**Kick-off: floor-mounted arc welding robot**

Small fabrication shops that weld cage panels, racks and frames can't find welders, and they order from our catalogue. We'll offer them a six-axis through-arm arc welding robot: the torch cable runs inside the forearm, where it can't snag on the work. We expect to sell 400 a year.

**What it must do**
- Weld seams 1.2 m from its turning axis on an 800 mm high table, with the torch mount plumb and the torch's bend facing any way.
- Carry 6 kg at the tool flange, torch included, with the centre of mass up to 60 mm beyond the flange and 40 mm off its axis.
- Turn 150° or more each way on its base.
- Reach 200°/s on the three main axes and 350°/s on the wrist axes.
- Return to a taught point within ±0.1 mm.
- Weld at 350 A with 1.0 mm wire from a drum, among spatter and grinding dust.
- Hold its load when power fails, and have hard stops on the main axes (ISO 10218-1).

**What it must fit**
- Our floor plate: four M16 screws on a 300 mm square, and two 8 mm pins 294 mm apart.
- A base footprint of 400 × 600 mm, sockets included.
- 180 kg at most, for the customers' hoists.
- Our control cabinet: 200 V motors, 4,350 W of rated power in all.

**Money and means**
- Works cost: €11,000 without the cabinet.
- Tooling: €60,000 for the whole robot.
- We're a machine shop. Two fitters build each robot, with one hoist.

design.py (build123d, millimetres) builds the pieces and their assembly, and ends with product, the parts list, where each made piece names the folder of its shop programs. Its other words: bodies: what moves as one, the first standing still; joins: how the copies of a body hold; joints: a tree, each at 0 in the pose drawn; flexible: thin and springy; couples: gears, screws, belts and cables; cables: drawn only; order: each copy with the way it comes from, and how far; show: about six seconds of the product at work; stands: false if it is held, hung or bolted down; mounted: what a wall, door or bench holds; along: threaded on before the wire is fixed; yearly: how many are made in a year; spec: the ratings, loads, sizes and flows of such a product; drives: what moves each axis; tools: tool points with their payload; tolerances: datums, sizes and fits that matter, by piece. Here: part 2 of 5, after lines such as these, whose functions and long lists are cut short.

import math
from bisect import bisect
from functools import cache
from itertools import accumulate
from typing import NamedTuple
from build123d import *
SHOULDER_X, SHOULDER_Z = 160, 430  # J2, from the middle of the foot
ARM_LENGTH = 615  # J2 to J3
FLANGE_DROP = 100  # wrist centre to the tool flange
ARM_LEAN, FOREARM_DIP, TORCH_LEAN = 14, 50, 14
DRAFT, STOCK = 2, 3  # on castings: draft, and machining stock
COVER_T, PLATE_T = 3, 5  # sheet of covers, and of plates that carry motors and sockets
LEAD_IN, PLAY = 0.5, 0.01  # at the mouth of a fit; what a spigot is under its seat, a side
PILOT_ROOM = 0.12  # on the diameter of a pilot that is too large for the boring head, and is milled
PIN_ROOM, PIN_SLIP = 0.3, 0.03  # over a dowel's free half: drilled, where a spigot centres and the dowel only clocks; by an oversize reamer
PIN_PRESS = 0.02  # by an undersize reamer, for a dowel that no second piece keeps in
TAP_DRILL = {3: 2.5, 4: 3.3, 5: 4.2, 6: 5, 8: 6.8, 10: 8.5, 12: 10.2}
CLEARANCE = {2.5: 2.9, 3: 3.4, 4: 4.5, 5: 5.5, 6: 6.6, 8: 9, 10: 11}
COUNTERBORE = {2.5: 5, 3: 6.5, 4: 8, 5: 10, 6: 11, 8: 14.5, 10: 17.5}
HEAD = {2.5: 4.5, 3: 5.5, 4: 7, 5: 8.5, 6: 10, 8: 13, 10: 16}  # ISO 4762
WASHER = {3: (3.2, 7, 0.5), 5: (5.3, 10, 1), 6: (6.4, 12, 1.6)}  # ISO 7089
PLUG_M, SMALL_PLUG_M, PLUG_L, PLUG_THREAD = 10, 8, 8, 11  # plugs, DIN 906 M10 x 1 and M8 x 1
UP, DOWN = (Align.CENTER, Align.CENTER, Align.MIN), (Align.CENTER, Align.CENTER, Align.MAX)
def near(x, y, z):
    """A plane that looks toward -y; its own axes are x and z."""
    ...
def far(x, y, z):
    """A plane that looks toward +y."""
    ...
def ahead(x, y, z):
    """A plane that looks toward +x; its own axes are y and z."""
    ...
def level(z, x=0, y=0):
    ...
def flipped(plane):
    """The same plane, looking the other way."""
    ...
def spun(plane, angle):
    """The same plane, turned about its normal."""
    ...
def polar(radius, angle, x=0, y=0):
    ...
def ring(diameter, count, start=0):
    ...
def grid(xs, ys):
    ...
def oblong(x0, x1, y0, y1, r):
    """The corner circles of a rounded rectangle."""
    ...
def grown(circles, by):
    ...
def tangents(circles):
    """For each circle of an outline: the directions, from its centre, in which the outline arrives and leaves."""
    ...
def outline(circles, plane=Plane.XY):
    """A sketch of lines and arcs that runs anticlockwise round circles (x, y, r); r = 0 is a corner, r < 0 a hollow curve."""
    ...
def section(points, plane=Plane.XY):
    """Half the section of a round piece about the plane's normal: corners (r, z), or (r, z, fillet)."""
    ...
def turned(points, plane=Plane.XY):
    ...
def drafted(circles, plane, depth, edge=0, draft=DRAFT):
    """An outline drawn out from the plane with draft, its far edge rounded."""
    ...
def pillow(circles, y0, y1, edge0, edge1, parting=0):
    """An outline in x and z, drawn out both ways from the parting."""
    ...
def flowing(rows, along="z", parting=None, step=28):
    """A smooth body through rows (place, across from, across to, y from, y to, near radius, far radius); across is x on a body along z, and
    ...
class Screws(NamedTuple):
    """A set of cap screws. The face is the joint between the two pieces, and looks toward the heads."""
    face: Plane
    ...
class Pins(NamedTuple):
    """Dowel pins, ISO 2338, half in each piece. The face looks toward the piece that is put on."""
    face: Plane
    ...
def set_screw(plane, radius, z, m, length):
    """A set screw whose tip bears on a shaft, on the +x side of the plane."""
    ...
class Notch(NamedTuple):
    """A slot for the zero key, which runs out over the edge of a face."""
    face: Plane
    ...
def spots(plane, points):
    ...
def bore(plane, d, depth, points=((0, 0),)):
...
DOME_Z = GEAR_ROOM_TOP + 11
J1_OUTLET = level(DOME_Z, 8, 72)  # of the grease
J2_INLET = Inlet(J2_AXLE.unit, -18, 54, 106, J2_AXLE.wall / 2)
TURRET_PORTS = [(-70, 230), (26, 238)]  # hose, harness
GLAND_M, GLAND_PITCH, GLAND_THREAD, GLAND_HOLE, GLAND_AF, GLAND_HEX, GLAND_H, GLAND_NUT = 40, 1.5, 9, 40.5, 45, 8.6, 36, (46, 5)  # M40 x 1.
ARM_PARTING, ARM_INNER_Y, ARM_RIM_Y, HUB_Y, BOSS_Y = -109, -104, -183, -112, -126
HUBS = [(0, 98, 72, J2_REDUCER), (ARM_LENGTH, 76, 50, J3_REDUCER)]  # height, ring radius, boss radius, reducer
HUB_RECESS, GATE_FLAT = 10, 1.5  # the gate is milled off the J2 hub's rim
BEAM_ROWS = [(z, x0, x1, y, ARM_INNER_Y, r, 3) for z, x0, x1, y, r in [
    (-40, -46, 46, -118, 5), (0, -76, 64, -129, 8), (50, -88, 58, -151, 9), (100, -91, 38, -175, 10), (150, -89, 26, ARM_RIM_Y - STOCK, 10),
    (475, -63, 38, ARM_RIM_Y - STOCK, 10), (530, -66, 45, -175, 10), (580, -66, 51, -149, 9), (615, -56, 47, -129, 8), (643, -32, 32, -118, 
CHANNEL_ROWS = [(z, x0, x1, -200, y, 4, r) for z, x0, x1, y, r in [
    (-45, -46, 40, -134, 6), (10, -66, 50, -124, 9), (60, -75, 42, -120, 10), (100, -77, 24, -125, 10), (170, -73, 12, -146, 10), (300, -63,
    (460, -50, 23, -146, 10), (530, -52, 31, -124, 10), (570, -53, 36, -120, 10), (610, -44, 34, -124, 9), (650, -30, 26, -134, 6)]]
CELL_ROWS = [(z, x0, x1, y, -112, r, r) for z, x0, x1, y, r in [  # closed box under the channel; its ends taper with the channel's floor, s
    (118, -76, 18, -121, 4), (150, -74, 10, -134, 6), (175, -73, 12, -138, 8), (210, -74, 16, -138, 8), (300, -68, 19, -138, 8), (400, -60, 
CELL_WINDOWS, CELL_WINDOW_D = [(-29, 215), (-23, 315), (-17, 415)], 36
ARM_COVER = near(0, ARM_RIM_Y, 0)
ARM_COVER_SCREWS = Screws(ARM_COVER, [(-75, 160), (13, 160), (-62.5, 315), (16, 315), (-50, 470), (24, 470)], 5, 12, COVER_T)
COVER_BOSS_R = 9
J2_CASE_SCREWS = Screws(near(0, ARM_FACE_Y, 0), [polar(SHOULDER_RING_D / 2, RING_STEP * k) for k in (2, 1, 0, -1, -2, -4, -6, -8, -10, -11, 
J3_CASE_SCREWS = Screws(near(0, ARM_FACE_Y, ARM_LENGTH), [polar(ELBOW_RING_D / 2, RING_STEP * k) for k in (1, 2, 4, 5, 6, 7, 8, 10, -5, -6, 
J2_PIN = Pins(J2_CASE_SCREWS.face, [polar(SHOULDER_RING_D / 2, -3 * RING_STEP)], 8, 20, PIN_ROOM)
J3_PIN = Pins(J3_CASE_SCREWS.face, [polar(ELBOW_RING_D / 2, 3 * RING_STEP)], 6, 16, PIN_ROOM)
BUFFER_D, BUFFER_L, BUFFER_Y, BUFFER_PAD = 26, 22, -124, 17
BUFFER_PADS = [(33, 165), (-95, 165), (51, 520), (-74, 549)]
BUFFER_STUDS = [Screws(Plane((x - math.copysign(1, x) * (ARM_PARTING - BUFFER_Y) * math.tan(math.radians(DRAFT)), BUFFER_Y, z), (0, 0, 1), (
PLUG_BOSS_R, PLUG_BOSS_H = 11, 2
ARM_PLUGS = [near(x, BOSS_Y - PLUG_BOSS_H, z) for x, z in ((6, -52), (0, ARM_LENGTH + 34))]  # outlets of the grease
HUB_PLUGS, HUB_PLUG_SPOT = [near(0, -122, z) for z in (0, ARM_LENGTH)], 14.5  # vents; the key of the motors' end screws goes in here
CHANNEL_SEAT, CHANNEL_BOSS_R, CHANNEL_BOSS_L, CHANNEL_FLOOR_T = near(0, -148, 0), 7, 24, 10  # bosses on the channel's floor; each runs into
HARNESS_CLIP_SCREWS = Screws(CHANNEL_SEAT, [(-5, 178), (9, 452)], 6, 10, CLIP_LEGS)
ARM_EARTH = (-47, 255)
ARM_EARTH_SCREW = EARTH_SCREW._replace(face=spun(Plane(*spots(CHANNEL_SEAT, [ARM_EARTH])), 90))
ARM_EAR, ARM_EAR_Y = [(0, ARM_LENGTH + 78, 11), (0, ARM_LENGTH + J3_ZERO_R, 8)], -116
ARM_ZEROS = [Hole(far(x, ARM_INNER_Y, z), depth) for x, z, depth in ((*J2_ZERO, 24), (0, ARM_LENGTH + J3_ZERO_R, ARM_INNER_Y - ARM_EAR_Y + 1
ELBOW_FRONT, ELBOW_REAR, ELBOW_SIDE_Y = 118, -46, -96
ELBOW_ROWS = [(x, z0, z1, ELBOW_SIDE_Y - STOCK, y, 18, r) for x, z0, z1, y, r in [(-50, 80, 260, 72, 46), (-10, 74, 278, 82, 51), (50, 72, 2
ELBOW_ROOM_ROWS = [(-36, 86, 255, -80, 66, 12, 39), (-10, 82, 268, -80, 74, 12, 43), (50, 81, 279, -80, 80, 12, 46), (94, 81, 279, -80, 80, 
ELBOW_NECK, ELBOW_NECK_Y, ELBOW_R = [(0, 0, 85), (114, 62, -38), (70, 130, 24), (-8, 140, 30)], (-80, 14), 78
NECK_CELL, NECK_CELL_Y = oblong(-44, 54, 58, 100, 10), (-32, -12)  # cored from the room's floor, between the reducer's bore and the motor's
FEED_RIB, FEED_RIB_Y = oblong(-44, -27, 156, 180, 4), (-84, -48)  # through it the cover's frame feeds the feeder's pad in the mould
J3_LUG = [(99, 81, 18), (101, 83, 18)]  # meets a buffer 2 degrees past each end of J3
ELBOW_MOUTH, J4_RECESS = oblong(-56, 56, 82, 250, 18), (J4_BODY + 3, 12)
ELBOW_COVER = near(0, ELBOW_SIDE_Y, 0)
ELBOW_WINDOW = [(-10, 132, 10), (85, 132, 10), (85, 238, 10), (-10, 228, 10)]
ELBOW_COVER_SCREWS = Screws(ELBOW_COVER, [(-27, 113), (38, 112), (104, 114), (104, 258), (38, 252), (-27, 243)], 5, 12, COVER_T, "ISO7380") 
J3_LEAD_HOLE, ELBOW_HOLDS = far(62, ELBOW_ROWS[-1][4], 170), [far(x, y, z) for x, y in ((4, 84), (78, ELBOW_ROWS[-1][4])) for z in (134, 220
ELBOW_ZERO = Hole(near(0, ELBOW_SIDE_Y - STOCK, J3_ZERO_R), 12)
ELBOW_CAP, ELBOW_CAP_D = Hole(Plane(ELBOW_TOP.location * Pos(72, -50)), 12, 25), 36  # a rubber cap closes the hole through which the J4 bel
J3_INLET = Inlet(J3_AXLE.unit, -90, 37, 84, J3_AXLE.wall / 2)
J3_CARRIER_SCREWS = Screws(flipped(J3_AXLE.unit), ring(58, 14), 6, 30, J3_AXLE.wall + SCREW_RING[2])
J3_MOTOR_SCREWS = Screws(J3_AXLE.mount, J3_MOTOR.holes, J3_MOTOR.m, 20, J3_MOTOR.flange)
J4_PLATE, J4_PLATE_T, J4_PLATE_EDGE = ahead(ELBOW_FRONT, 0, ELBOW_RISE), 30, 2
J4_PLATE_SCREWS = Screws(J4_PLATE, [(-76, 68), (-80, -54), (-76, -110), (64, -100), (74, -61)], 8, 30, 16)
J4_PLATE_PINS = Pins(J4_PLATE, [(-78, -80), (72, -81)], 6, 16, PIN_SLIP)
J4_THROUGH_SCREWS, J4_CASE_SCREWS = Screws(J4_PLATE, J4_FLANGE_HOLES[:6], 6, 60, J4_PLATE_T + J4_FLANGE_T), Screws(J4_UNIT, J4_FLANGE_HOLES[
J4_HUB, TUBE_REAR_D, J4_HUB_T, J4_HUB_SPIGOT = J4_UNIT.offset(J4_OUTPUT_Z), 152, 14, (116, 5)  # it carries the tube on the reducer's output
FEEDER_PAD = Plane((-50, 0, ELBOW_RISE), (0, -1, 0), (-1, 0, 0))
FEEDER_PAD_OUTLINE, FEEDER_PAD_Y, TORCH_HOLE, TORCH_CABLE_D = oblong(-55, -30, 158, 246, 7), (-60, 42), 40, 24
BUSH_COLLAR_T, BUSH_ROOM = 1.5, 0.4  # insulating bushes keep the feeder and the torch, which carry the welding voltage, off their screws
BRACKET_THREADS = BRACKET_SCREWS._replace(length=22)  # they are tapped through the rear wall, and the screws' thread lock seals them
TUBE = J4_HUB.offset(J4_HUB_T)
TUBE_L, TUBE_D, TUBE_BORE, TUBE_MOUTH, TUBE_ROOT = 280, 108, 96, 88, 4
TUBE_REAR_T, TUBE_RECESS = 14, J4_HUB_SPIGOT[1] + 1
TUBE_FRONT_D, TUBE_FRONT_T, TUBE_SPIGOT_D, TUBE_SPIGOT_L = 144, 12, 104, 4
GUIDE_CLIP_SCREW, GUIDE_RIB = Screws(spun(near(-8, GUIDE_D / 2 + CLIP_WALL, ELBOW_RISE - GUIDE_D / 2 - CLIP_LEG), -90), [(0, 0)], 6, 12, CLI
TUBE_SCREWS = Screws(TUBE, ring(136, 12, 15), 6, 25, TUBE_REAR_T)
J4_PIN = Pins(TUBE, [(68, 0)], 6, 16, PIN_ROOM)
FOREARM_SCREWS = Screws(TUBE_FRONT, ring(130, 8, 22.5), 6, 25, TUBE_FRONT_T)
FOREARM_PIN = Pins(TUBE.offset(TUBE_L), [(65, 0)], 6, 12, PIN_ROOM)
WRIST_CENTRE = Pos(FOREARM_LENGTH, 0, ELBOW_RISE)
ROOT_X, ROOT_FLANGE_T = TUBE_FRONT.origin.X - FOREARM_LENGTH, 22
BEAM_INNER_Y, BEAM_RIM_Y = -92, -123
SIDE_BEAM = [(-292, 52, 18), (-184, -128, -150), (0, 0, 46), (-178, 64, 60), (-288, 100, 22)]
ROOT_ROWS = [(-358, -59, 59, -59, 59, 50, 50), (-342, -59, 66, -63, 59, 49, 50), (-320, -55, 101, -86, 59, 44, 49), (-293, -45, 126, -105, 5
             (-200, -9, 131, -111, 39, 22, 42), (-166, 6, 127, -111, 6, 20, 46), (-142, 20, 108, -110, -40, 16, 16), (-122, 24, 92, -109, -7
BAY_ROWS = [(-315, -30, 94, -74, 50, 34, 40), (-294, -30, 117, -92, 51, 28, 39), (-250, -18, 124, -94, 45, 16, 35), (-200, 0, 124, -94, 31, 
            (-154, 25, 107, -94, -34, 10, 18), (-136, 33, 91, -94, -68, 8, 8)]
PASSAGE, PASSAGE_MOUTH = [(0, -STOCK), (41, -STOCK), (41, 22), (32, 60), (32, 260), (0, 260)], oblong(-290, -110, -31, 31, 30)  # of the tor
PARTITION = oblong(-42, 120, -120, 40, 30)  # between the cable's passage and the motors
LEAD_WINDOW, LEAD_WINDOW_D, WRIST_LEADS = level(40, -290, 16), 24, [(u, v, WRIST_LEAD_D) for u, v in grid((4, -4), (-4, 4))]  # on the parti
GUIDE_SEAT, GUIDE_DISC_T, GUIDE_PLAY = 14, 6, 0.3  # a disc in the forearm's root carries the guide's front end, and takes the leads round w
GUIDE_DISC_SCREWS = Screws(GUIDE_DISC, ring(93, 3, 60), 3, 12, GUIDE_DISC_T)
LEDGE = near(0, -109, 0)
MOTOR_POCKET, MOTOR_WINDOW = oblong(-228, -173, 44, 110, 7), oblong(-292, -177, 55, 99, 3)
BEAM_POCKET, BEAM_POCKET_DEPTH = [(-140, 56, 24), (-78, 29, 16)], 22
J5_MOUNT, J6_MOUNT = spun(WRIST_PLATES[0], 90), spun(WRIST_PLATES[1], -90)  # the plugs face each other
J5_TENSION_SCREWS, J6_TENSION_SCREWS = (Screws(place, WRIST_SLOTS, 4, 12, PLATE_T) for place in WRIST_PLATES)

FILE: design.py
J5_MOTOR_SCREWS = Screws(flipped(J5_MOUNT), [(u, -v) for u, v in WRIST_MOTOR.holes], WRIST_MOTOR.m, 10, WRIST_MOTOR.flange)
J6_MOTOR_SCREWS = J5_MOTOR_SCREWS._replace(face=flipped(J6_MOUNT))
J5_UNIT, J5_BORE, J5_INPUT_END = near(0, -87, 0), 19, 32
J5_CASE_SCREWS = Screws(flipped(J5_UNIT.offset(J5_REDUCER.flange_z[1])), ring(71, 8), 3, 12, J5_REDUCER.flange_z[1] - J5_REDUCER.flange_z[0])
J5_BELT_Y, J6_BELT_Y, PULLEY_W, PULLEY_BOSS = -124, -136, 10, 2  # the pulleys' inner faces
J5_PULLEY = near(0, J5_BELT_Y, 0)
J5_PULLEY_SCREWS = Screws(J5_PULLEY.offset(4), ring(26, 4), 2.5, 8, 4)
J5_MOTOR_PULLEY, J6_MOTOR_PULLEY = J5_MOUNT.offset(LEDGE.origin.Y - J5_BELT_Y), J6_MOUNT.offset(BEAM_RIM_Y - J6_BELT_Y)
J5_SET_SCREW, J6_SET_SCREW = (set_screw(place, WRIST_MOTOR.shaft / 2 - FLAT, PULLEY_W / 2, 3, 6) for place in (J5_MOTOR_PULLEY, J6_MOTOR_PULLEY))
BELT_COVER, BELT_COVER_H, BELT_COVER_WALL, BELT_COVER_DRAFT = near(0, BEAM_RIM_Y, 0), 31, 4, 5
BELT_COVER_OUTLINE, BELT_COVER_PANEL = grown(SIDE_BEAM, -1), oblong(-286, -186, 52, 104, 10)
BELT_COVER_SCREWS = Screws(BELT_COVER, [(-303, 77), (-234, 116), (-234, 35), (-84, 80), (-84, -2), polar(38, -22.5)], 4, 20, 12)
BELT_COVER_BOSS_R, NOTCH_WAYS = 6.6, (180, 90, -90, 70, -125, -22.5)
BELT_COVER_NOTCHES = [(point, polar(12, way, *point)) for point, way in zip(BELT_COVER_SCREWS.points, NOTCH_WAYS)]  # the screws' heads lie in them
FOREARM_ZERO = Notch(far(0, BEAM_INNER_Y, 0), (38, 0), (50, 0))
J5_STOP_SCREW = Screws(far(-69, BEAM_INNER_Y, 0), [(0, 0)], 8, 25, 12)  # the wrist's flanks meet its buffer 2 degrees past each end of J5
J5_STOP_D, J5_STOP_L = 22, 20
GAUGE_PAD, GAUGE_PAD_R, GAUGE_PAD_HALF, GAUGE_PAD_W = spun(near(0, BEAM_INNER_Y, 0), 60), 49, 14, 13  # on the nose, for a dial gauge's holder
GAUGE_THREADS = Screws(Plane(GAUGE_PAD.location * ahead(GAUGE_PAD_R, 0, GAUGE_PAD_W / 2).location), grid((-5, 5), [0]), 3, 3, 0)

# ---------------------------------------------------------------- wrist, about the wrist centre
WRIST_NEAR_Y, WRIST_INNER_Y, WRIST_TOP, WRIST_BOTTOM = -90, -30, -56, -90
WRIST_ARM = [(0, 0, 42), (-22, -70, 12), (22, -70, 12)]
WRIST_RING = [(0, 0, 47), (-27, -80, 10), (27, -80, 10)]
WRIST_ZERO = Notch(near(0, WRIST_NEAR_Y, 0), (34, 0), (46, 0))
WRIST_SIDE = spun(Plane.XY, tangents(WRIST_RING)[0][0])
WRIST_PLUGS = [(level(41.5, 0, -50), 18), (Plane(WRIST_SIDE.location * ahead(WRIST_RING[0][2], -22, -83).location), 9)]  # grease for the mitre gears and the spur gears: place and wall
WRIST_VENT = (Plane(Rot(0, -60, 0) * WRIST_PLUGS[0][0].location), WRIST_PLUGS[0][1])  # the mitre gears' room breathes here, and spent grease leaves with the vent out
J6_SHAFT_Y = -J6_MODULE * (J6_GEAR_TEETH + J6_PINION_TEETH) / 2
MITRE_ROOM, MITRE_FLOOR_Y, MITRE_BACK, MITRE_HOLE = 50, -82, 18, 24
WRIST_LID, WRIST_LID_D, WRIST_LID_T = far(0, WRIST_INNER_Y, 0), 68, 1.5
WRIST_LID_SCREWS = Screws(WRIST_LID, ring(60, 4, 45), 3, 8, WRIST_LID_T)
QUILL, QUILL_FLANGE, QUILL_FLANGE_T, QUILL_PILOT, QUILL_PILOT_L, QUILL_D, QUILL_BORE, QUILL_L = near(0, MITRE_FLOOR_Y, 0), 48, 3, 20, 4.5, 18, 12, 52
SMALL_BEARING, BEARING_PRESS, CROSS_SHAFT_D, CROSS_COLLAR, CROSS_SHAFT_IN = (8, 14, 4), 0.006, 8, 10, 9
MITRE_BEARING, CROSS_SEAL, CROSS_SEAL_GAP, CROSS_RAMP = (8, 16, 5), (CROSS_COLLAR, 14, 3), 1.5, (0.4, 1)  # behind this bearing a lip seal keeps the grease from the belts; the collar's ramp opens its lip
CROSS_SHAFT = spun(near(0, J6_SHAFT_Y - CROSS_SHAFT_IN, 0), 180 / MITRE_TEETH)
CROSS_SHAFT_L, CROSS_FLAT_L = J6_SHAFT_Y - CROSS_SHAFT_IN - J6_BELT_Y + PULLEY_W, 8
MITRE_APEX, MITRE_FACE, MITRE_HUB = 19, 4, 16  # from the gear's back
CROSS_MITRE, GEARHEAD_MITRE = flipped(CROSS_SHAFT.offset(MITRE_APEX - CROSS_SHAFT_IN)), level(-MITRE_APEX, 0, J6_SHAFT_Y)
J6_PULLEY = CROSS_SHAFT.offset(CROSS_SHAFT_L - PULLEY_W)
CROSS_MITRE_SCREW, GEARHEAD_MITRE_SCREW = (set_screw(plane, CROSS_SHAFT_D / 2 - FLAT, 4, 3, 4) for plane in (CROSS_MITRE, GEARHEAD_MITRE))
CROSS_PULLEY_SCREW = set_screw(J6_PULLEY, CROSS_SHAFT_D / 2 - FLAT, PULLEY_W / 2, 3, 6)
QUILL_BEARINGS = [QUILL.offset(-QUILL_FLANGE_T), QUILL.offset(QUILL_L - SMALL_BEARING[2])]
CROSS_SEAL_FLOOR = MITRE_BEARING[2] - QUILL_FLANGE_T + CROSS_SEAL_GAP + CROSS_SEAL[2]
J5_OUTPUT_SCREWS = Screws(flipped(J5_UNIT), ring(40, 12), 3, 14, 8)
CEILING = flipped(level(-76))  # of the gear room
GEAR_ROOM = [(0, 0, 40), (-19, J6_SHAFT_Y - 19, 7), (19, J6_SHAFT_Y - 19, 7)]
GEARHEAD, GEARHEAD_D, GEARHEAD_L, GEARHEAD_FLANGE, GEARHEAD_FLANGE_T, GEARHEAD_OUTPUT, GEARHEAD_PILOT = level(CEILING.origin.Z, 0, J6_SHAFT_Y), 48, 40, 50, 4, 32, 12
GEARHEAD_SCREWS = Screws(flipped(GEARHEAD), grid((-20, 20), (-20, 20)), 3, 10, GEARHEAD_FLANGE_T)
J6_GEAR_Z, J6_GEAR_W, J6_PINION_W, PINION_PILOT_L = -89, 7, 4, 7
# a scissor gear lies loose under the J6 pinion; four springs turn it against the other flanks with 2.5 N m, and give way where the teeth run out
PINION_SET, SCISSOR_W, SCISSOR_BORE = 0.09, 3.8, GEARHEAD_PILOT + 2 * PLAY  # degrees by which each stands turned; its width and bore
SCISSOR_SPRING, SCISSOR_FITTED, SCISSOR_POCKET = (0.8, 4, 10), 8, (7, 9, 2.1, 1.5)  # wire, diameter and free length; fitted length; a pocket's width, length, depth and corner
SCISSOR_PLACES = [Plane(Rot(0, 0, 45 + 90 * k) * Pos(15, 0)) for k in range(4)]
SCISSOR_SPACER, SCISSOR_HOLE, SETTING_HOLE = (3.2, 5, J6_PINION_W), 5.8, (3, [(17.5, 0)])  # the screws clamp the pinion through spacers; a pin in the setting holes keeps the teeth in line until they mesh
J6_PINION_JOINT = Plane((0, J6_SHAFT_Y, J6_GEAR_Z + J6_PINION_W), (0, 1, 0), (0, 0, 1))
J6_PINION, J6_SCISSOR = flipped(spun(J6_PINION_JOINT.offset(J6_PINION_W), PINION_SET)), spun(J6_PINION_JOINT.offset(-SCISSOR_W), -PINION_SET)
J6_PINION_SCREWS = Screws(flipped(level(J6_GEAR_Z + 2 * J6_PINION_W, 0, J6_SHAFT_Y)), ring(23, 4), 3, 14, 2 * J6_PINION_W + WASHER[3][2])
J6_BEARING, J6_LIP_BORE = (50, 65, 7), 59
RETAINER_T, RETAINER_R, RETAINER_FLAT, RETAINER_BORE = 2, 39.5, -34, 61
BEARING_PROUD, SEAT_BAND = 0.35, 0.03  # the outer rings, each up to 0.12 under its width, stand 0.08 to 0.38 out of their seat, so that the retainer always clamps them
RETAINER = CEILING.offset(BEARING_PROUD)
RETAINER_SCREWS = Screws(CEILING, [polar(36, a) for a in (20, -50, -130, 160)], 3, 8, BEARING_PROUD + RETAINER_T)
FLANGE = Plane((0, 0, -FLANGE_DROP), (0, 1, 0), (0, 0, 1))
FLANGE_D, FLANGE_BORE, FLANGE_RECESS, FLANGE_SHOULDER, FLANGE_L = 70, 40, 44, 54, 44
FLANGE_NUT_D, FLANGE_NUT_T, FLANGE_NUT_SLOT, FLANGE_RELIEF = 57, 6, (4, 2), (48.6, 2)  # M50 x 1; it preloads the pair of bearings
GEAR_COVER, GEAR_COVER_T, FLANGE_SEAL = flipped(level(WRIST_BOTTOM)), 7, (FLANGE_D, 80, 5)
GEAR_COVER_SCREWS = Screws(GEAR_COVER, [*(polar(43.5, a) for a in (5, -55, -125, 175)), (-33, 72), (33, 72)], 3, 14, GEAR_COVER_T)
GEAR_COVER_PINS = Pins(GEAR_COVER, [(-35.5, 54), (35.5, 54)], 3, 8, PIN_SLIP)
HEAD_POCKET, HEAD_POCKET_D, HEAD_POCKET_L = flipped(level(0, 0, -J6_SHAFT_Y)), 32, 4  # for the pinion's screws
COVER_ZERO = Notch(level(GEAR_COVER_T), (0, -43), (0, -51))

# ---------------------------------------------------------------- torch, from the tool flange outward
TORCH = flipped(level(-FLANGE_DROP))
MOUNT_L, MOUNT_SPIGOT, MOUNT_PLAY, INSULATOR_T, INSULATOR_BORE = 24, 3, 0.03, 4, 30
MOUNT_SCREWS = Screws(TORCH, ring(56, 6), 6, 25, 17)
FLANGE_PIN = Pins(TORCH, [polar(28, 90)], 5, 10, PIN_SLIP)
MOUNT_ZERO = Notch(flipped(Plane.XY), (0, 31), (0, 39))
SENSOR = TORCH.offset(MOUNT_L + INSULATOR_T)
SENSOR_FLANGE_T, SENSOR_D, SENSOR_L, SENSOR_END = 8, 40, 62, 98
SENSOR_PIVOT, SENSOR_BALL, SENSOR_STEM, SENSOR_TILT = 48, 30, 22, 7  # the nose gives way about a sprung seat, drawn as a ball
SENSOR_NOSE, SENSOR_NOSE_Z, SENSOR_SLIT, SENSOR_SLIT_Z = 35, 71, 1, 85  # a slit collar clamps the neck
SENSOR_SCREWS = Screws(TORCH.offset(MOUNT_L), ring(52, 3, 30), 5, 25, INSULATOR_T + SENSOR_FLANGE_T + BUSH_COLLAR_T + WASHER[5][2])
SENSOR_PINS = Pins(TORCH.offset(MOUNT_L + INSULATOR_T / 2), [polar(26, a) for a in (90, 210)], 4, 16, PIN_SLIP)  # of ceramic, as they pass the insulator
SENSOR_SLOT = 0.3  # each way: the second dowel's hole in the sensor is a slot that points at the first
SENSOR_BUSH = (6.6, SENSOR_FLANGE_T - 0.5, 11)
SENSOR_STUB, TORCH_PASSAGE = (22, 30), 6  # the torch cable's end
HOOD, HOOD_BEAD, HOOD_MOUTH = SENSOR.offset(-2), 0.5, 0.3  # the bead snaps behind the sensor's flange, and still catches when the torch is hot
HOOD_OUTSIDE, HOOD_INSIDE = [(35, 0), (35, 17), (29, 36), (25.5, 74)], [(23.2, 74), (23.2, 60), (25.5, 36), (32, 16), (32, 10)]
NOSE_CAP_WALL, NOSE_CAP_SKIRT, NOSE_CAP_CONE, NOSE_CAP_GRIP, NOSE_CAP_LIP = 2, 2.5, 6, 0.3, 0.8  # a silicone boot is pulled over the live collar and its screw; it reaches into the hood, and grips the neck's sleeve
INSULATOR_D, SENSOR_FLANGE_D = 64, 66
NECK_D, NECK_WALL, NECK_START, NECK_STRAIGHT, NECK_R, NECK_ANGLE, NECK_TIP = 18, 4, 104, 46, 100, 45, 39
NECK_SEAT, NECK_SLEEVE_T, LINER_D = MOUNT_L + INSULATOR_T + SENSOR_END - NECK_START, 1, 3.3
TORCH_NECK = TORCH.offset(NECK_START)
NECK_END = Plane(TORCH_NECK.location * Pos(-NECK_R, 0, NECK_STRAIGHT) * Rot(0, -NECK_ANGLE, 0) * Pos(NECK_R, 0, NECK_TIP))
NECK_PLAY, NECK_RING_Z = 0.04, 79.5  # in the nose's seat; the O-ring that keeps the gas in
NECK_SCREW = Screws(Plane(SENSOR.location * near(11.8, SENSOR_SLIT / 2, 92).location), [(0, 0)], 4, 12, 4.5)
NECK_PIN = Pins(Plane(TORCH_NECK.location * flipped(ahead(-NECK_D / 2, 0, 10)).location), [(0, 0)], 3, 6, PIN_SLIP, PIN_PRESS)  # it runs in a slot of the nose, so that the neck goes in one way only
DIFFUSER_RELIEF, DIFFUSER_FLATS = (9.4, 3), (10, 7)
DIFFUSER_M, DIFFUSER_THREAD, DIFFUSER_D, DIFFUSER_NOSE, DIFFUSER_L, DIFFUSER_BORE, GAS_HOLE, GAS_HOLE_Z = 12, 12, 16, 12, 26, 5, 2, 15
TIP_STUD, TIP_D, TIP_L = Screws(level(DIFFUSER_L), [(0, 0)], 6, 7, 0), 8, 22
NOZZLE_M, NOZZLE_CORE, NOZZLE_THREAD, SKIRT_L = 22, 20.9, 12, 16  # the insulator screws onto the diffuser, M16 x 1, and the nozzle onto it, M22 x 1
NOZZLE_D, NOZZLE_TIP_D, NOZZLE_BORE, NOZZLE_L, NOZZLE_CONE = 25, 19, 16, 46, 18
NOZZLE_THROAT = (24, 34)  # where the bore narrows

# ---------------------------------------------------------------- the reducers: sizes, place, screws of the case, screws of the carrier, dowel
REDUCERS = {"J1": (J1_REDUCER, J1_UNIT, J1_CASE_SCREWS, J1_CARRIER_SCREWS, J1_PIN),
            "J2": (J2_REDUCER, J2_AXLE.unit, J2_CASE_SCREWS, J2_CARRIER_SCREWS, J2_PIN),
            "J3": (J3_REDUCER, J3_AXLE.unit, J3_CASE_SCREWS, J3_CARRIER_SCREWS, J3_PIN),
            "J5": (J5_REDUCER, J5_UNIT, J5_CASE_SCREWS, J5_OUTPUT_SCREWS, None)}
TAPPED_CASES = {"J2": J2_CASE_SCREWS.face.offset(-J2_REDUCER.flange_z[1]), "J3": J3_CASE_SCREWS.face.offset(-J3_REDUCER.flange_z[1])}  # where each stands on the link that it turns with
INLETS = {"J1": J1_INLET, "J2": J2_INLET, "J3": J3_INLET}

FLOOR = Location()
ARM = Pos(SHOULDER_X, 0, SHOULDER_Z) * Rot(0, -ARM_LEAN, 0)
ELBOW = ARM * Pos(0, 0, ARM_LENGTH) * Rot(0, ARM_LEAN + FOREARM_DIP, 0)
FORE = ELBOW * WRIST_CENTRE
WRIST = FORE * Rot(0, TORCH_LEAN - FOREARM_DIP, 0)


# ================================================================ castings: the skin with its stock, the cored rooms, then the machining
@cache
def base_skin():
    reach = FOOT_PITCH / math.sqrt(2)
    plinth = [c for k in range(4) for c in ((*polar(130, 90 * k), PLINTH_R - 130), (*polar(PLINTH_R + 20, 90 * k + 25), -22), (*polar(reach, 90 * k + 45), FOOT_R), (*polar(PLINTH_R + 20, 90 * k + 65), -22))]
    floor = level(-STOCK)
    with BuildPart() as skin:
        add(turned([(0, -STOCK), (BASE_R, -STOCK), (BASE_R - 4, BASE_H, 5), (0, BASE_H)]))
        add(drafted(oblong(BOX_REAR - STOCK - 2, -60, -BOX_HALF, BOX_HALF, 16), floor, BOX_H + STOCK, 8, 1.5))
        add(drafted(plinth, floor, FOOT_H + STOCK + 2, 3))
        add(drafted(FOOT_WEB, floor, FOOT_H + STOCK - 2, 3))
        add(turned([(0, -STOCK), (PLINTH_R, -STOCK), (PLINTH_R - 1, FOOT_H - 2, 3), (0, FOOT_H - 2)]))
        add(drafted(grown(LID_OUTLINE, 2), LID.offset(-20), 20 + STOCK))
        add(drafted(STOP_FOOT, level(LID_Z - 20), 20 + STOCK))
        add(drafted(STOP_LUG, level(BOX_H), STOP_LUG_TOP - BOX_H, 3))
    return skin.part


@cache
def base_rooms():
    """Above the deck, and below it with the connector box."""
    inner = BASE_R - BASE_WALL
    pilot = J1_REDUCER.carrier / 2 - STOCK
    with BuildPart() as upper:
        add(turned([(0, DECK_Z + STOCK), (pilot, DECK_Z + STOCK), (pilot, DECK_Z + DECK_PILOT + STOCK), (DECK_PAD_R - 2, DECK_Z + DECK_PILOT + STOCK), (DECK_PAD_R + 2, TROUGH_Z, 4), (inner - 4, TROUGH_Z, 8), (inner - 3, BASE_H), (0, BASE_H)]))
    with BuildPart() as lower:
        add(turned([(0, -STOCK), (inner, -STOCK), (inner - 2, DECK_UNDER + 6, 8), (DECK_BOSS_R + 4, DECK_UNDER + 6, 4), (DECK_BOSS_R, DECK_UNDER - STOCK), (0, DECK_UNDER - STOCK)]))
        with Locations(*[Rot(0, 0, 45 + 90 * k) * Pos(inner, 0, RIB_Z) for k in range(4)]):  # ribs toward the feet
            Box(2 * (inner - DECK_BOSS_R - 8), 2 * PAN_BOSS_R, DECK_Z - RIB_Z, align=UP, mode=Mode.SUBTRACT)
        add(drafted(BOX_ROOM, level(-STOCK), BOX_H - 7, 4, 1.5))
        add(drafted(oblong(-BASE_R - 20, -inner + 30, -DOORWAY_HALF, DOORWAY_HALF, 8), level(-STOCK), DECK_UNDER, 6))
        for x, y in PAN_SCREWS.points:  # bosses on the walls
            with Locations(spun(level(PAN.origin.Z, x, y), math.degrees(math.atan2(y, x if x > -inner else 0))).location * Pos(PAN_BOSS_R, 0)):
                Box(4 * PAN_BOSS_R, 2 * PAN_BOSS_R, BOX_H, align=UP, mode=Mode.SUBTRACT)
        with Locations(Rot(0, 0, J1_INLET.way) * Pos(inner, 0, DECK_UNDER + 1)):  # the rib that the grease runs in
            Box(2 * (inner - DECK_BOSS_R + 2), INLET_RIB, 10, align=UP, mode=Mode.SUBTRACT)
        with Locations(*[(JAW_X, side * (JAW_SCREW_Y + (JAW_POST[1] - JAW_POST[0]) / 2), DECK_UNDER) for side in (-1, 1)]):
            Box(*JAW_POST, align=UP, mode=Mode.SUBTRACT)
        extrude(outline(PANEL_WINDOW, PANEL.offset(10)), 40, dir=-PANEL.z_dir)
        extrude(outline(LID_WINDOW, LID.offset(STOCK)), 30, dir=-LID.z_dir)
        with Locations((0, 0, DECK_UNDER - 10)):
            Cylinder(CABLE_TUBE_D / 2 - STOCK, DECK_Z - DECK_UNDER + 10 + STOCK, align=UP)
    return upper.part, lower.part


@cache
def make_base():
    with BuildPart() as base:
        add(base_skin())
        add(base_rooms(), mode=Mode.SUBTRACT)
        split(bisect_by=Plane.XY)
        split(bisect_by=PANEL, keep=Keep.BOTTOM)
        face_off(LID, grown(LID_OUTLINE, 4))
        bore(level(DECK_Z + DECK_PILOT + 2 * STOCK), 2 * DECK_PAD_R + 6, 2 * STOCK)
        seat(level(DECK_Z + DECK_PILOT), J1_REDUCER.carrier + PILOT_ROOM, DECK_PILOT)
        bore(flipped(level(DECK_UNDER - 2 * STOCK)), 2 * DECK_BOSS_R + 8, 2 * STOCK)
        seat(CABLE_TUBE_SCREWS.face, CABLE_TUBE_D, DECK_Z - DECK_UNDER + 1, o_ring=True)
        bore(level(FOOT_H), FOOT_HOLE, FOOT_H, FEET)
        bore(level(FOOT_H + STOCK), FOOT_SPOT, STOCK, FEET)
        bore(level(TROUGH_Z), DRAIN_D, TROUGH_Z - DECK_UNDER, DRAINS)
        clear(J1_CARRIER_SCREWS)
        ream(J1_PIN)
        ream_holes(BASE_ZERO, *DATUM_HOLES)
        drill_inlet(J1_INLET)
        for hole in BOX_HOLES:
            bore(hole, BOX_HOLE_D, BOX_HOLE_L)
        for screws in (CABLE_TUBE_SCREWS, EARTH_SCREW, PANEL_SCREWS, LID_SCREWS, JAW_SCREWS, PAN_SCREWS):
            tap(screws)
    return base.part

def axle_room(axle, far_y):
    """What a coaxial joint's bores are cast with: each is smaller by the stock."""
    (d1, z1), (d2, z2) = axle.steps
    mouth, back = axle.reducer.flange_z[1] + ARM_FACE_Y - BARREL_Y + STOCK, axle.unit.origin.Y - far_y
    motor = axle.unit.origin.Y - axle.motor_y - STOCK
    return turned([(0, mouth), (d1 / 2 - STOCK, mouth), (d1 / 2 - STOCK, z1 + STOCK), (d2 / 2 - STOCK, z1 + STOCK), (d2 / 2 - STOCK, z2 + 2), (axle.seal[0] / 2 - 2, z2 + 2), (axle.seal[0] / 2 - 2, -axle.wall - STOCK),
                   (axle.motor.pilot / 2 - STOCK, -axle.wall - STOCK), (axle.motor.pilot / 2 - STOCK, motor), (axle.recess / 2 - STOCK, motor), (axle.recess / 2 - STOCK, back), (0, back)], axle.unit)


def machine_axle(axle, radius, carrier_screws, motor_screws):
    """The seats of a coaxial joint's reducer, seal and motor."""
    bore(near(axle.x, BARREL_Y - 2 * STOCK, axle.z), 2 * radius + 2, 2 * STOCK)
    for d, floor in axle.steps:
        bore(axle.unit.offset(axle.reducer.flange_z[1]), d, axle.reducer.flange_z[1] - floor)
    seat(axle.unit.offset(DECK_PILOT), axle.reducer.carrier, DECK_PILOT)
    seat(axle.unit, axle.seal[1], axle.seal[2] + 1)
    bore(axle.unit, axle.seal[1] - SEAL_LIP, axle.wall)
    bore(axle.mount.offset(30), axle.recess, 30)
    seat(axle.mount, axle.motor.pilot, axle.motor_y - axle.unit.origin.Y - axle.wall)
    clear(carrier_screws)
    tap(motor_screws)


def barrel(axle, radius):
    return turned([(0, 40), (radius, 40), (radius - 1.5, STOCK - BARREL_Y), (0, STOCK - BARREL_Y)], near(axle.x, 0, axle.z))


@cache
def turret_skin():
    box, tower = pillow(SIDE_BOX, SIDE_BOX_Y - STOCK, SIDE_BOX_FAR, 10, 20), flowing(TOWER_ROWS, parting=0)
    with BuildPart() as skin:
        add(pillow(NECK, *NECK_Y, 18, 16))
        add(pillow(DOG_BOSS, -DOG_BOSS_HALF, DOG_BOSS_HALF, 6, 6))
        add(pillow(ZERO_EAR, -ZERO_EAR_HALF, ZERO_EAR_HALF, 3, 3))
        split(bisect_by=level(RIM_Z - STOCK))
        add(barrel(J2_AXLE, SHOULDER_R))
        add(drafted(SHOULDER_PAD_OUTLINE, SHOULDER_PAD, SHOULDER_PAD_W, 1))
        add(turned([(0, TURRET_Z - STOCK), (SKIRT_R + STOCK, TURRET_Z - STOCK), (SKIRT_R + STOCK, RIM_Z - STOCK), (RIM_R, RIM_Z - STOCK), (RIM_R, RIM_TOP, 5), (102, RIM_TOP + 9, 8), (95, DOME_Z, 8), (0, DOME_Z)]))
        add(box)
        add(tower)
        for lug in J2_LUGS:
            add(drafted(lug, near(0, 0, 0), -LUG_Y, 5))
        for boss, y0, y1 in LIFTING_BOSSES:
            add(pillow(boss, y0, y1, 1, 1))
        split(bisect_by=TURRET_COVER.offset(STOCK), keep=Keep.BOTTOM)
    return skin.part


@cache
def turret_rooms():
    """The gear room, the cable room with the motor's well, and the shoulder's bores."""
    half, floor = TOWER_ROOM / 2, TURRET_Z - STOCK
    recess, top = J1_REDUCER.body / 2 - STOCK, DECK_Z + J1_REDUCER.height - 1
    with BuildPart() as gears:
        add(turned([(0, floor), (recess, floor), (recess, top), (GEAR_ROOM_R, top), (GEAR_ROOM_R, GEAR_ROOM_TOP, 3), (44, GEAR_ROOM_TOP), (41, GEAR_ROOM_TOP - STOCK), (24, GEAR_ROOM_TOP - STOCK), (24, TUBE_BOSS_TOP), (0, TUBE_BOSS_TOP)]))
        add(turned([(0, top - 1), (PINION_ROOM / 2, top - 1, 3), (PINION_ROOM / 2, J1_MOTOR_Z + STOCK), (0, J1_MOTOR_Z + STOCK)], level(0, J1_MOTOR_X)))
        add(drafted(TOWER_CELL, level(TOWER_CELL_Z[0]), TOWER_CELL_Z[1] - TOWER_CELL_Z[0], 4, 0))
    with BuildPart() as cables:
        add(drafted(grown(SIDE_BOX, -11), near(0, SIDE_BOX_FAR - 9, 0), SIDE_BOX_FAR - 9 - SIDE_BOX_Y - SIDE_FRAME, 5, 0))
        add(drafted(NECK_ROOM, near(0, NECK_Y[1] - 11, 0), NECK_Y[1] - NECK_Y[0] - 22, 5, 0))
        extrude(outline(oblong(-half, half, -half, half, 18), J1_MOUNT.offset(-4)), TOWER_TOP + STOCK - J1_MOTOR_Z + 4)
        add(turned([(0, floor), (SKIRT_R + 2, floor), (SKIRT_R - 2, 192, 4), (98, 192, 4), (93, DOME_Z, 8), (44, DOME_Z, 3), (41, TUBE_BOSS_TOP), (0, TUBE_BOSS_TOP)]), mode=Mode.SUBTRACT)
        add(drafted(oblong(-half - 20, half - 7, 7 - half, half - 7, 8), level(floor, J1_MOTOR_X), J1_MOTOR_Z - 4 - floor, 0, 0), mode=Mode.SUBTRACT)
        add(drafted(oblong(7 - half, half - 7, 7 - half, half - 7, 8), J1_MOUNT.offset(-4), 4 + STOCK, 0, 0), mode=Mode.SUBTRACT)
        extrude(outline(oblong(-TURRET_JAW_HALF, TURRET_JAW_HALF, -2 * JAW_T, JAW_T / 2 + 1, 3), TURRET_JAW_SCREWS.face), SIDE_BOX_FAR - TURRET_JAW_H, dir=(0, 1, 0), mode=Mode.SUBTRACT)
        extrude(outline(grown(SIDE_BOX, -26), TURRET_COVER.offset(STOCK)), SIDE_FRAME + 2 * STOCK, dir=(0, 1, 0))
    return gears.part, cables.part, axle_room(J2_AXLE, NECK_Y[1])


@cache
def make_turret():
    under = flipped(level(TURRET_Z))
    with BuildPart() as turret:
        add(turret_skin())
        add(turret_rooms(), mode=Mode.SUBTRACT)
        split(bisect_by=level(TURRET_Z))
        split(bisect_by=TURRET_COVER, keep=Keep.BOTTOM)
        with BuildSketch(level(RIM_Z)):
            Circle(RIM_R + 30)
            Circle(SKIRT_R, mode=Mode.SUBTRACT)
        extrude(amount=TURRET_Z - RIM_Z, mode=Mode.SUBTRACT)
        seat(under, J1_REDUCER.body, DECK_Z + J1_REDUCER.height + 2 - TURRET_Z, o_ring=True)
        bore(flipped(level(GEAR_ROOM_TOP - 2 * STOCK)), 92, 2 * STOCK)
        seat(flipped(level(GEAR_ROOM_TOP)), TUBE_SEAL[1], TUBE_SEAL[2] + 1)
        bore(level(TUBE_BOSS_TOP + 1), CABLE_TUBE_D + SEAL_LIP, TUBE_BOSS_TOP + 1 - GEAR_ROOM_TOP)
        face_off(TOWER_LID, oblong(-80, 80, -80, 80, 10))
        face_off(J1_MOUNT, oblong(-56, 56, -56, 56, 11))
        bore(J1_MOUNT, MOTOR_RING + 2 * MOTOR_RING_CORD, MOTOR_GLAND)
        seat(J1_MOUNT.offset(-MOTOR_GLAND), J1_MOTOR.pilot, MOTOR_PILOT_H + 1 - MOTOR_GLAND)
        bore(ROOF_HOLE, LEAD_HOLE_D, 18)
        for plug in (J1_OUTLET, *TURRET_HOLDS):
            plug_hole(plug, 12)
        for eye in LIFTING_THREADS:
            bore(eye.face.offset(2 * STOCK), LIFTING_SPOT, 2 * STOCK)
        bore(under, TAP_DRILL[J1_CASE_SCREWS.m], CLAMP_HOLE_L, CLAMP_HOLES)
        machine_axle(J2_AXLE, SHOULDER_R, J2_CARRIER_SCREWS, J2_MOTOR_SCREWS)
        drill_inlet(J2_INLET)
        ream_holes(DOG_HOLE, TURRET_ZERO, SHOULDER_ZERO)
        drill_hole(TURRET_CAP)
        tap(TURRET_JAW_SCREWS, through=SIDE_BOX_FAR + STOCK - TURRET_JAW_H)
        for screws in (J1_CASE_SCREWS, J1_MOTOR_SCREWS, TURRET_COVER_SCREWS, TOWER_LID_SCREWS, *LIFTING_THREADS):
            tap(screws)
    return turret.part


@cache
def lower_arm_skin():
    with BuildPart() as skin:
        add(flowing(BEAM_ROWS, parting=ARM_PARTING))
        for z, radius, boss, _ in HUBS:
            face, ring_top, boss_top = (ARM_PARTING - y for y in (ARM_FACE_Y + STOCK, HUB_Y, BOSS_Y))
            add(turned([(0, face), (radius - 1, face), (radius, 0), (radius - 0.2, ring_top, 2.5), (boss + 3, ring_top, 2), (boss, boss_top, 6), (0, boss_top)], near(0, ARM_PARTING, z)))
        for x, z in BUFFER_PADS:
            add(pillow(oblong(*sorted((x, x - math.copysign(22, x))), z - BUFFER_PAD, z + BUFFER_PAD, 5), BUFFER_Y - BUFFER_PAD, ARM_INNER_Y - 0.5, 3, 0, ARM_PARTING))
        add(pillow(ARM_EAR, ARM_EAR_Y, ARM_INNER_Y, 2, 2, ARM_PARTING))
        for plug in ARM_PLUGS:
            add(turned([(0, -2 * PLUG_BOSS_H), (PLUG_BOSS_R + 1, -2 * PLUG_BOSS_H), (PLUG_BOSS_R, 0, 1), (0, 0)], plug))
    return skin.part


@cache
def lower_arm_rooms():
    """The cable channel with the box under it, and the recesses of the two hubs."""
    with BuildPart() as channel:
        add(flowing(CHANNEL_ROWS))
        with Locations(*spots(ARM_COVER.offset(STOCK), ARM_COVER_SCREWS.points)):
            Cylinder(COVER_BOSS_R, 56, align=DOWN, mode=Mode.SUBTRACT)
        for (x, z), way in [*((point, 1) for point in HARNESS_CLIP_SCREWS.points), (ARM_EARTH, -1)]:
            face_off(CHANNEL_SEAT, [(x, z, CHANNEL_BOSS_R), (x + way * CHANNEL_BOSS_L, z, CHANNEL_BOSS_R)], -CHANNEL_FLOOR_T / 2)
        add(flowing(CELL_ROWS, step=20))
        with Locations(*spots(near(0, -130, 0), CELL_WINDOWS)):
            Cylinder(CELL_WINDOW_D / 2, 30, align=UP)
    recesses = [turned([(0, -STOCK), (unit.body / 2 - STOCK, -STOCK), (unit.body / 2 - STOCK, HUB_RECESS - STOCK), (boss - 6, HUB_RECESS - STOCK), (boss - 10, 22, 6), (0, 22)], near(0, ARM_FACE_Y, z)) for z, _, boss, unit in HUBS]
    return channel.part, *recesses


@cache
def make_lower_arm():
    with BuildPart() as arm:
        add(lower_arm_skin())
        add(lower_arm_rooms(), mode=Mode.SUBTRACT)
        split(bisect_by=near(0, ARM_FACE_Y, 0))
        split(bisect_by=ARM_COVER, keep=Keep.BOTTOM)
        split(bisect_by=ahead(HUBS[0][1] - GATE_FLAT, 0, 0), keep=Keep.BOTTOM)
        for z, _, _, unit in HUBS:
            seat(far(0, ARM_FACE_Y, z), unit.body + PILOT_ROOM, HUB_RECESS, o_ring=True)
        for screws, pin in ((J2_CASE_SCREWS, J2_PIN), (J3_CASE_SCREWS, J3_PIN)):
            clear(screws, sunk=40)
            ream(pin, upper=True)
        for plug in HUB_PLUGS:
            bore(plug.offset(8), HUB_PLUG_SPOT, 8)
        for plug in ARM_PLUGS + HUB_PLUGS:
            bore(plug, PLUG_M, 22)
        for screws in (ARM_COVER_SCREWS, *BUFFER_STUDS):
            tap(screws)
        for screws in (HARNESS_CLIP_SCREWS, ARM_EARTH_SCREW):
            tap(screws, through=CHANNEL_FLOOR_T + 2)
        ream_holes(*ARM_ZEROS)
    return arm.part


@cache
def elbow_skin():
    lean = 120 * math.tan(math.radians(DRAFT))
    with BuildPart() as skin:
        add(flowing(ELBOW_ROWS, "x", 0))
        extrude(outline([(ELBOW_REAR, 0, 0), (ELBOW_REAR + lean, -120, 0), (200, -120, 0), (200, 120, 0), (ELBOW_REAR + lean, 120, 0)]), 300, mode=Mode.INTERSECT)
        add(pillow(ELBOW_NECK, *ELBOW_NECK_Y, 16, 14))
        add(barrel(J3_AXLE, ELBOW_R))
        add(drafted(J3_LUG, near(0, 0, 0), -LUG_Y, 5))
        add(pillow(FEEDER_PAD_OUTLINE, *FEEDER_PAD_Y, 3, 3))
    return skin.part


@cache
def elbow_rooms():
    """The room of the J4 motor and the harness, and the elbow's bores."""
    with BuildPart() as room:
        add(flowing(ELBOW_ROOM_ROWS, "x"))
        extrude(outline(ELBOW_MOUTH, ahead(ELBOW_FRONT + STOCK, 0, 0)), -40)
        extrude(outline(ELBOW_WINDOW, ELBOW_COVER.offset(STOCK)), -26)
        extrude(outline(GUIDE_RIB, GUIDE_CLIP_SCREW.face), -ELBOW_ROWS[-1][4], mode=Mode.SUBTRACT)
        extrude(outline(NECK_CELL, near(0, NECK_CELL_Y[1], 0)), NECK_CELL_Y[1] - NECK_CELL_Y[0])
        extrude(outline(FEED_RIB, near(0, FEED_RIB_Y[1], 0)), FEED_RIB_Y[1] - FEED_RIB_Y[0], mode=Mode.SUBTRACT)
    return room.part, axle_room(J3_AXLE, ELBOW_NECK_Y[1])


@cache
def make_elbow_housing():
    with BuildPart() as elbow:
        add(elbow_skin())
        add(elbow_rooms(), mode=Mode.SUBTRACT)
        split(bisect_by=J4_PLATE, keep=Keep.BOTTOM)
        face_off(ELBOW_COVER, oblong(-60, 130, 102, 290, 2))
        face_off(FEEDER_PAD, oblong(-50, 66, -42, 54, 2))
        bore(FEEDER_PAD, TORCH_HOLE, 20)
        bore(J4_PLATE, *J4_RECESS)
        bore(ELBOW_CAP.face.offset(1), ELBOW_CAP.d, ELBOW_CAP.depth + 1)
        bore(J3_LEAD_HOLE.offset(1), LEAD_HOLE_D, 15)
        for plug in ELBOW_HOLDS:
            plug_hole(plug, 12)
        machine_axle(J3_AXLE, ELBOW_R, J3_CARRIER_SCREWS, J3_MOTOR_SCREWS)
        drill_inlet(J3_INLET)
        ream_holes(ELBOW_ZERO)
        ream(J4_PLATE_PINS)
        for screws in (J4_PLATE_SCREWS, J4_THROUGH_SCREWS, ELBOW_COVER_SCREWS, BRACKET_THREADS, GUIDE_CLIP_SCREW):
            tap(screws)
    return elbow.part


TUBE_OUTSIDE = [(TUBE_REAR_D / 2, 0), (TUBE_REAR_D / 2, TUBE_REAR_T), (TUBE_D / 2, TUBE_REAR_T), (TUBE_D / 2, TUBE_L - TUBE_FRONT_T), (TUBE_FRONT_D / 2, TUBE_L - TUBE_FRONT_T), (TUBE_FRONT_D / 2, TUBE_L),
                ((TUBE_SPIGOT_D - PILOT_ROOM) / 2, TUBE_L), ((TUBE_SPIGOT_D - PILOT_ROOM) / 2, TUBE_L + TUBE_SPIGOT_L - LEAD_IN), (TUBE_SPIGOT_D / 2 - LEAD_IN, TUBE_L + TUBE_SPIGOT_L)]
TUBE_CORE = [(TUBE_MOUTH / 2, TUBE_L + TUBE_SPIGOT_L), (TUBE_MOUTH / 2, TUBE_L - 16), (TUBE_BORE / 2, TUBE_L - 36), (TUBE_BORE / 2, 40), (TUBE_MOUTH / 2, 20), (TUBE_MOUTH / 2, 0)]


@cache
def make_forearm_tube():
    with BuildPart() as tube:
        revolve(section([*TUBE_OUTSIDE, *TUBE_CORE]), Axis.Z)
        fillet([e for e in tube.edges().filter_by(GeomType.CIRCLE) if abs(e.radius - TUBE_D / 2) < 0.01], TUBE_ROOT)
        chamfer([e for e in tube.edges().filter_by(GeomType.CIRCLE) if e.radius > TUBE_FRONT_D / 2 - 0.01], LEAD_IN)
        seat(flipped(Plane.XY), J4_HUB_SPIGOT[0], TUBE_RECESS)
        for screws in (TUBE_SCREWS, FOREARM_SCREWS):
            clear(screws.seen_from(TUBE))
        ream(J4_PIN.seen_from(TUBE), upper=True)
        ream(FOREARM_PIN.seen_from(TUBE))
    return tube.part


@cache
def forearm_skin():
    root, flange = flowing(ROOT_ROWS, "x", step=16), turned([(0, -STOCK), (TUBE_FRONT_D / 2, -STOCK), (TUBE_FRONT_D / 2, ROOT_FLANGE_T, 5), (0, ROOT_FLANGE_T)], ahead(ROOT_X, 0, 0))
    with BuildPart() as skin:
        add(root)
        add(flange)
        add(drafted(SIDE_BEAM, near(0, BEAM_INNER_Y, 0), BEAM_INNER_Y - BEAM_RIM_Y + STOCK))
        add(drafted(oblong(GAUGE_PAD_R - 12, GAUGE_PAD_R, -GAUGE_PAD_HALF, GAUGE_PAD_HALF, 2), GAUGE_PAD, GAUGE_PAD_W, 1))
    return skin.part


@cache
def forearm_rooms():
    """The torch cable's passage, the motors' bay, and a pocket in the beam."""
    with BuildPart() as bay:
        add(flowing(BAY_ROWS, "x", step=16))
        extrude(outline(PARTITION, ahead(ROOT_X, 0, 0)), 300, mode=Mode.SUBTRACT)
        extrude(outline(MOTOR_WINDOW, BELT_COVER.offset(STOCK)), -45)
        extrude(outline(grown(MOTOR_POCKET, -2), BELT_COVER.offset(STOCK)), BEAM_RIM_Y - LEDGE.origin.Y)
        with Locations(LEAD_WINDOW.offset(-22)):
            Cylinder(LEAD_WINDOW_D / 2, 30, align=UP)
    with BuildPart() as passage:
        add(turned(PASSAGE, ahead(ROOT_X, 0, 0)))
        extrude(outline(PASSAGE_MOUTH), -70)
    return passage.part, bay.part, drafted([(x, -z, r) for x, z, r in BEAM_POCKET], far(0, BEAM_RIM_Y - STOCK, 0), BEAM_POCKET_DEPTH + STOCK, 5)


@cache
def make_forearm():
    flange_seat = J5_CASE_SCREWS.face
    with BuildPart() as forearm:
        add(forearm_skin())
        add(forearm_rooms(), mode=Mode.SUBTRACT)
        split(bisect_by=ahead(ROOT_X, 0, 0))
        split(bisect_by=BELT_COVER, keep=Keep.BOTTOM)
        seat(flipped(ahead(ROOT_X, 0, 0)), TUBE_SPIGOT_D, GUIDE_SEAT)
        face_off(LEDGE, MOTOR_POCKET, 20)
        bore(flange_seat.offset(12), J5_REDUCER.flange + 2, 12)
        seat(flange_seat, J5_REDUCER.body, 30, o_ring=True)
        ream(FOREARM_PIN.seen_from(WRIST_CENTRE), upper=True)
        for screws in (FOREARM_SCREWS.seen_from(WRIST_CENTRE), J5_CASE_SCREWS, J5_TENSION_SCREWS, J6_TENSION_SCREWS, BELT_COVER_SCREWS, J5_STOP_SCREW, GAUGE_THREADS, GUIDE_DISC_SCREWS):
            tap(screws)
        cut_notch(FOREARM_ZERO)
    return forearm.part


@cache
def belt_cover_skin():
    with BuildPart() as skin:
        add(drafted(BELT_COVER_OUTLINE, level(-2), BELT_COVER_H + 2, 11, BELT_COVER_DRAFT))
        add(drafted(BELT_COVER_PANEL, level(BELT_COVER_H - 2), 4.5, 1.5, 20))
    return skin.part


@cache
def belt_cover_room():
    with BuildPart() as room:
        add(drafted(grown(BELT_COVER_OUTLINE, -BELT_COVER_WALL - 0.5), level(-2), BELT_COVER_H + 2 - BELT_COVER_WALL, 7, BELT_COVER_DRAFT))
        with Locations(*spots(level(-2), BELT_COVER_SCREWS.points)):
            Cone(BELT_COVER_BOSS_R, BELT_COVER_BOSS_R + 1, BELT_COVER_H, align=UP, mode=Mode.SUBTRACT)
    return room.part


@cache
def make_belt_cover():
    with BuildPart() as cover:
        add(belt_cover_skin())
        add(belt_cover_room(), mode=Mode.SUBTRACT)
        split(bisect_by=Plane.XY)
        for ends in BELT_COVER_NOTCHES:
            face_off(level(BELT_COVER_SCREWS.grip), [(*end, COUNTERBORE[BELT_COVER_SCREWS.m] / 2) for end in ends], BELT_COVER_H)
        clear(BELT_COVER_SCREWS.seen_from(BELT_COVER))
    return cover.part


@cache
def wrist_skin():
    middle = (WRIST_NEAR_Y + WRIST_INNER_Y) / 2
    with BuildPart() as skin:
        add(drafted(WRIST_RING, level(WRIST_BOTTOM - STOCK), WRIST_TOP - WRIST_BOTTOM + STOCK, 6, 0))
        for side in (-1, 1):  # draft on the ring's top
            split(bisect_by=Plane((0, 0, WRIST_TOP), z_dir=(side * math.tan(math.radians(DRAFT / 2)), 0, 1)), keep=Keep.BOTTOM)
        add(pillow(WRIST_ARM, WRIST_NEAR_Y - STOCK, WRIST_INNER_Y + STOCK, 7, 7, middle))
    return skin.part

@cache
def make_wrist_housing():
    with BuildPart() as wrist:
        add(wrist_skin())
        split(bisect_by=level(WRIST_BOTTOM))
        split(bisect_by=near(0, WRIST_NEAR_Y, 0), keep=Keep.BOTTOM)
        face_off(WRIST_LID, oblong(-50, 50, -50, -WRIST_TOP - 1, 2))
        seat(near(0, WRIST_NEAR_Y, 0), J5_REDUCER.carrier, J5_UNIT.origin.Y - WRIST_NEAR_Y)
        bore(WRIST_LID, MITRE_ROOM, WRIST_INNER_Y - MITRE_FLOOR_Y)
        seat(flipped(QUILL), QUILL_PILOT, 10)
        extrude(outline(GEAR_ROOM, level(WRIST_BOTTOM)), CEILING.origin.Z - WRIST_BOTTOM, mode=Mode.SUBTRACT)
        seat(CEILING, J6_BEARING[1], 2 * J6_BEARING[2] - BEARING_PROUD)
        bore(CEILING, J6_LIP_BORE, WRIST_TOP + 1 - CEILING.origin.Z)
        seat(flipped(GEARHEAD), GEARHEAD_D, GEARHEAD_L + 1)
        bore(flipped(GEARHEAD), MITRE_HOLE, -GEARHEAD.origin.Z - MITRE_BACK)
        clear(J5_OUTPUT_SCREWS)
        ream(GEAR_COVER_PINS)
        for screws in (WRIST_LID_SCREWS, GEARHEAD_SCREWS, RETAINER_SCREWS, GEAR_COVER_SCREWS):
            tap(screws)
        for plug, wall in (*WRIST_PLUGS, WRIST_VENT):
            plug_hole(plug, wall, SMALL_PLUG_M)
        cut_notch(WRIST_ZERO)
    return wrist.part


# ================================================================ sheet pieces
def plate(circles, thickness, holes):
    """A flat blank with round holes, given as (diameter, points)."""
    with BuildPart() as blank:
        extrude(outline(circles), thickness, dir=(0, 0, 1))
        for d, points in holes:
            bore(level(thickness), d, thickness, points)
    return blank.part


def passing(screws, place=None):
    """The clearance holes of a set of screws, as a piece at that place has them."""
    return CLEARANCE[screws.m], points_of(screws, place)


def tapped(screws, place=None):
    return screws.m, points_of(screws, place)


def points_of(screws, place):
    return [(round(p.X, 3), round(p.Y, 3)) for p in (s.position for s in screws.seen_from(place).seats())] if place else screws.points


def make_connector_plate():
    ports = [(size[0] - 2 * SOCKET_WALL + SOCKET_ROOM, [port]) for size, port in SOCKETS]
    return plate(PANEL_OUTLINE, PLATE_T, [passing(PANEL_SCREWS), tapped(SOCKET_SCREWS), tapped(POWER_SOCKET_SCREWS), *ports, (GAS_UNION_M, [GAS_PORT])])


def make_cable_pan():
    inner, door = BASE_R - BASE_WALL - PAN_GAP, DOORWAY_HALF - PAN_GAP
    with BuildPart() as pan:
        Cylinder(inner, PAN_T, align=UP)
        for circles in (grown(BOX_ROOM, -PAN_GAP), oblong(JAW_X, 0, -door, door, 0)):
            extrude(outline(circles), PAN_T, dir=(0, 0, 1))
        clear(PAN_SCREWS.seen_from(PAN))
    return pan.part


def make_battery_lid():
    return plate(LID_OUTLINE, COVER_T, [passing(LID_SCREWS), tapped(BATTERY_SCREWS, LID), (STANDOFF_D, points_of(BOARD_SCREWS, LID))])


def make_battery_board():
    return plate(BOARD_OUTLINE, BOARD_T, [(BOARD_HOLE, BOARD_HOLES)])


def make_turret_cover():
    return plate(TURRET_COVER_OUTLINE, COVER_T, [passing(TURRET_COVER_SCREWS), (GLAND_HOLE, TURRET_PORTS)])


def make_tower_lid():
    """One half. Its tongues reach into the corners of the motor's body."""
    edge, corner, motor, seam = TOWER_LID_HALF, TOWER_LID_HALF - TOWER_LID_R, J1_MOTOR.size / 2 + TOWER_LID_GAP, TOWER_LID_GAP / 2
    tongue, tip = J1_MOTOR.holes[0][0], HEAD[J1_MOTOR.m] / 2 + 1 - TOWER_LID_GAP
    right = [(tongue - tip, motor, 0), (tongue, tongue, tip), (motor, tongue - tip, 0), (motor, seam, 0), (edge, seam, 0), (corner, corner, TOWER_LID_R)]
    return plate(right + [(-x, y, r) for x, y, r in right[::-1]], TOWER_LID_T, [(CLEARANCE[TOWER_LID_SCREWS.m], TOWER_LID_SCREWS.points[:2])])


JAW_HOLES = [far(y, JAW_H, JAW_T / 2) for y in (-JAW_SCREW_Y, JAW_SCREW_Y)]


def trunk_jaw_blank():
    return plate(oblong(-JAW_HALF, JAW_HALF, 0, JAW_H, 1), JAW_T, [(trunk.d - JAW_SQUEEZE, [(trunk.in_clamp, 0)]) for trunk in TRUNKS.values()])


def make_trunk_jaw():
    with BuildPart() as jaw:
        add(trunk_jaw_blank())
        for hole in JAW_HOLES:
            bore(hole, CLEARANCE[JAW_SCREWS.m], JAW_H)
    return jaw.part


TURRET_JAW_HOLES = [far(x, TURRET_JAW_H, JAW_T / 2) for x, _ in TURRET_JAW_SCREWS.points]


def turret_jaw_blank():
    return plate(oblong(-TURRET_JAW_HALF, TURRET_JAW_HALF, 0, TURRET_JAW_H, 1), JAW_T, [(TRUNK_BUSH_D - TRUNK_BUSH_SQUEEZE, [(0, 0)])])


def make_turret_jaw():
    with BuildPart() as jaw:
        add(turret_jaw_blank())
        for hole in TURRET_JAW_HOLES:
            bore(hole, CLEARANCE[TURRET_JAW_SCREWS.m], TURRET_JAW_H)
    return jaw.part
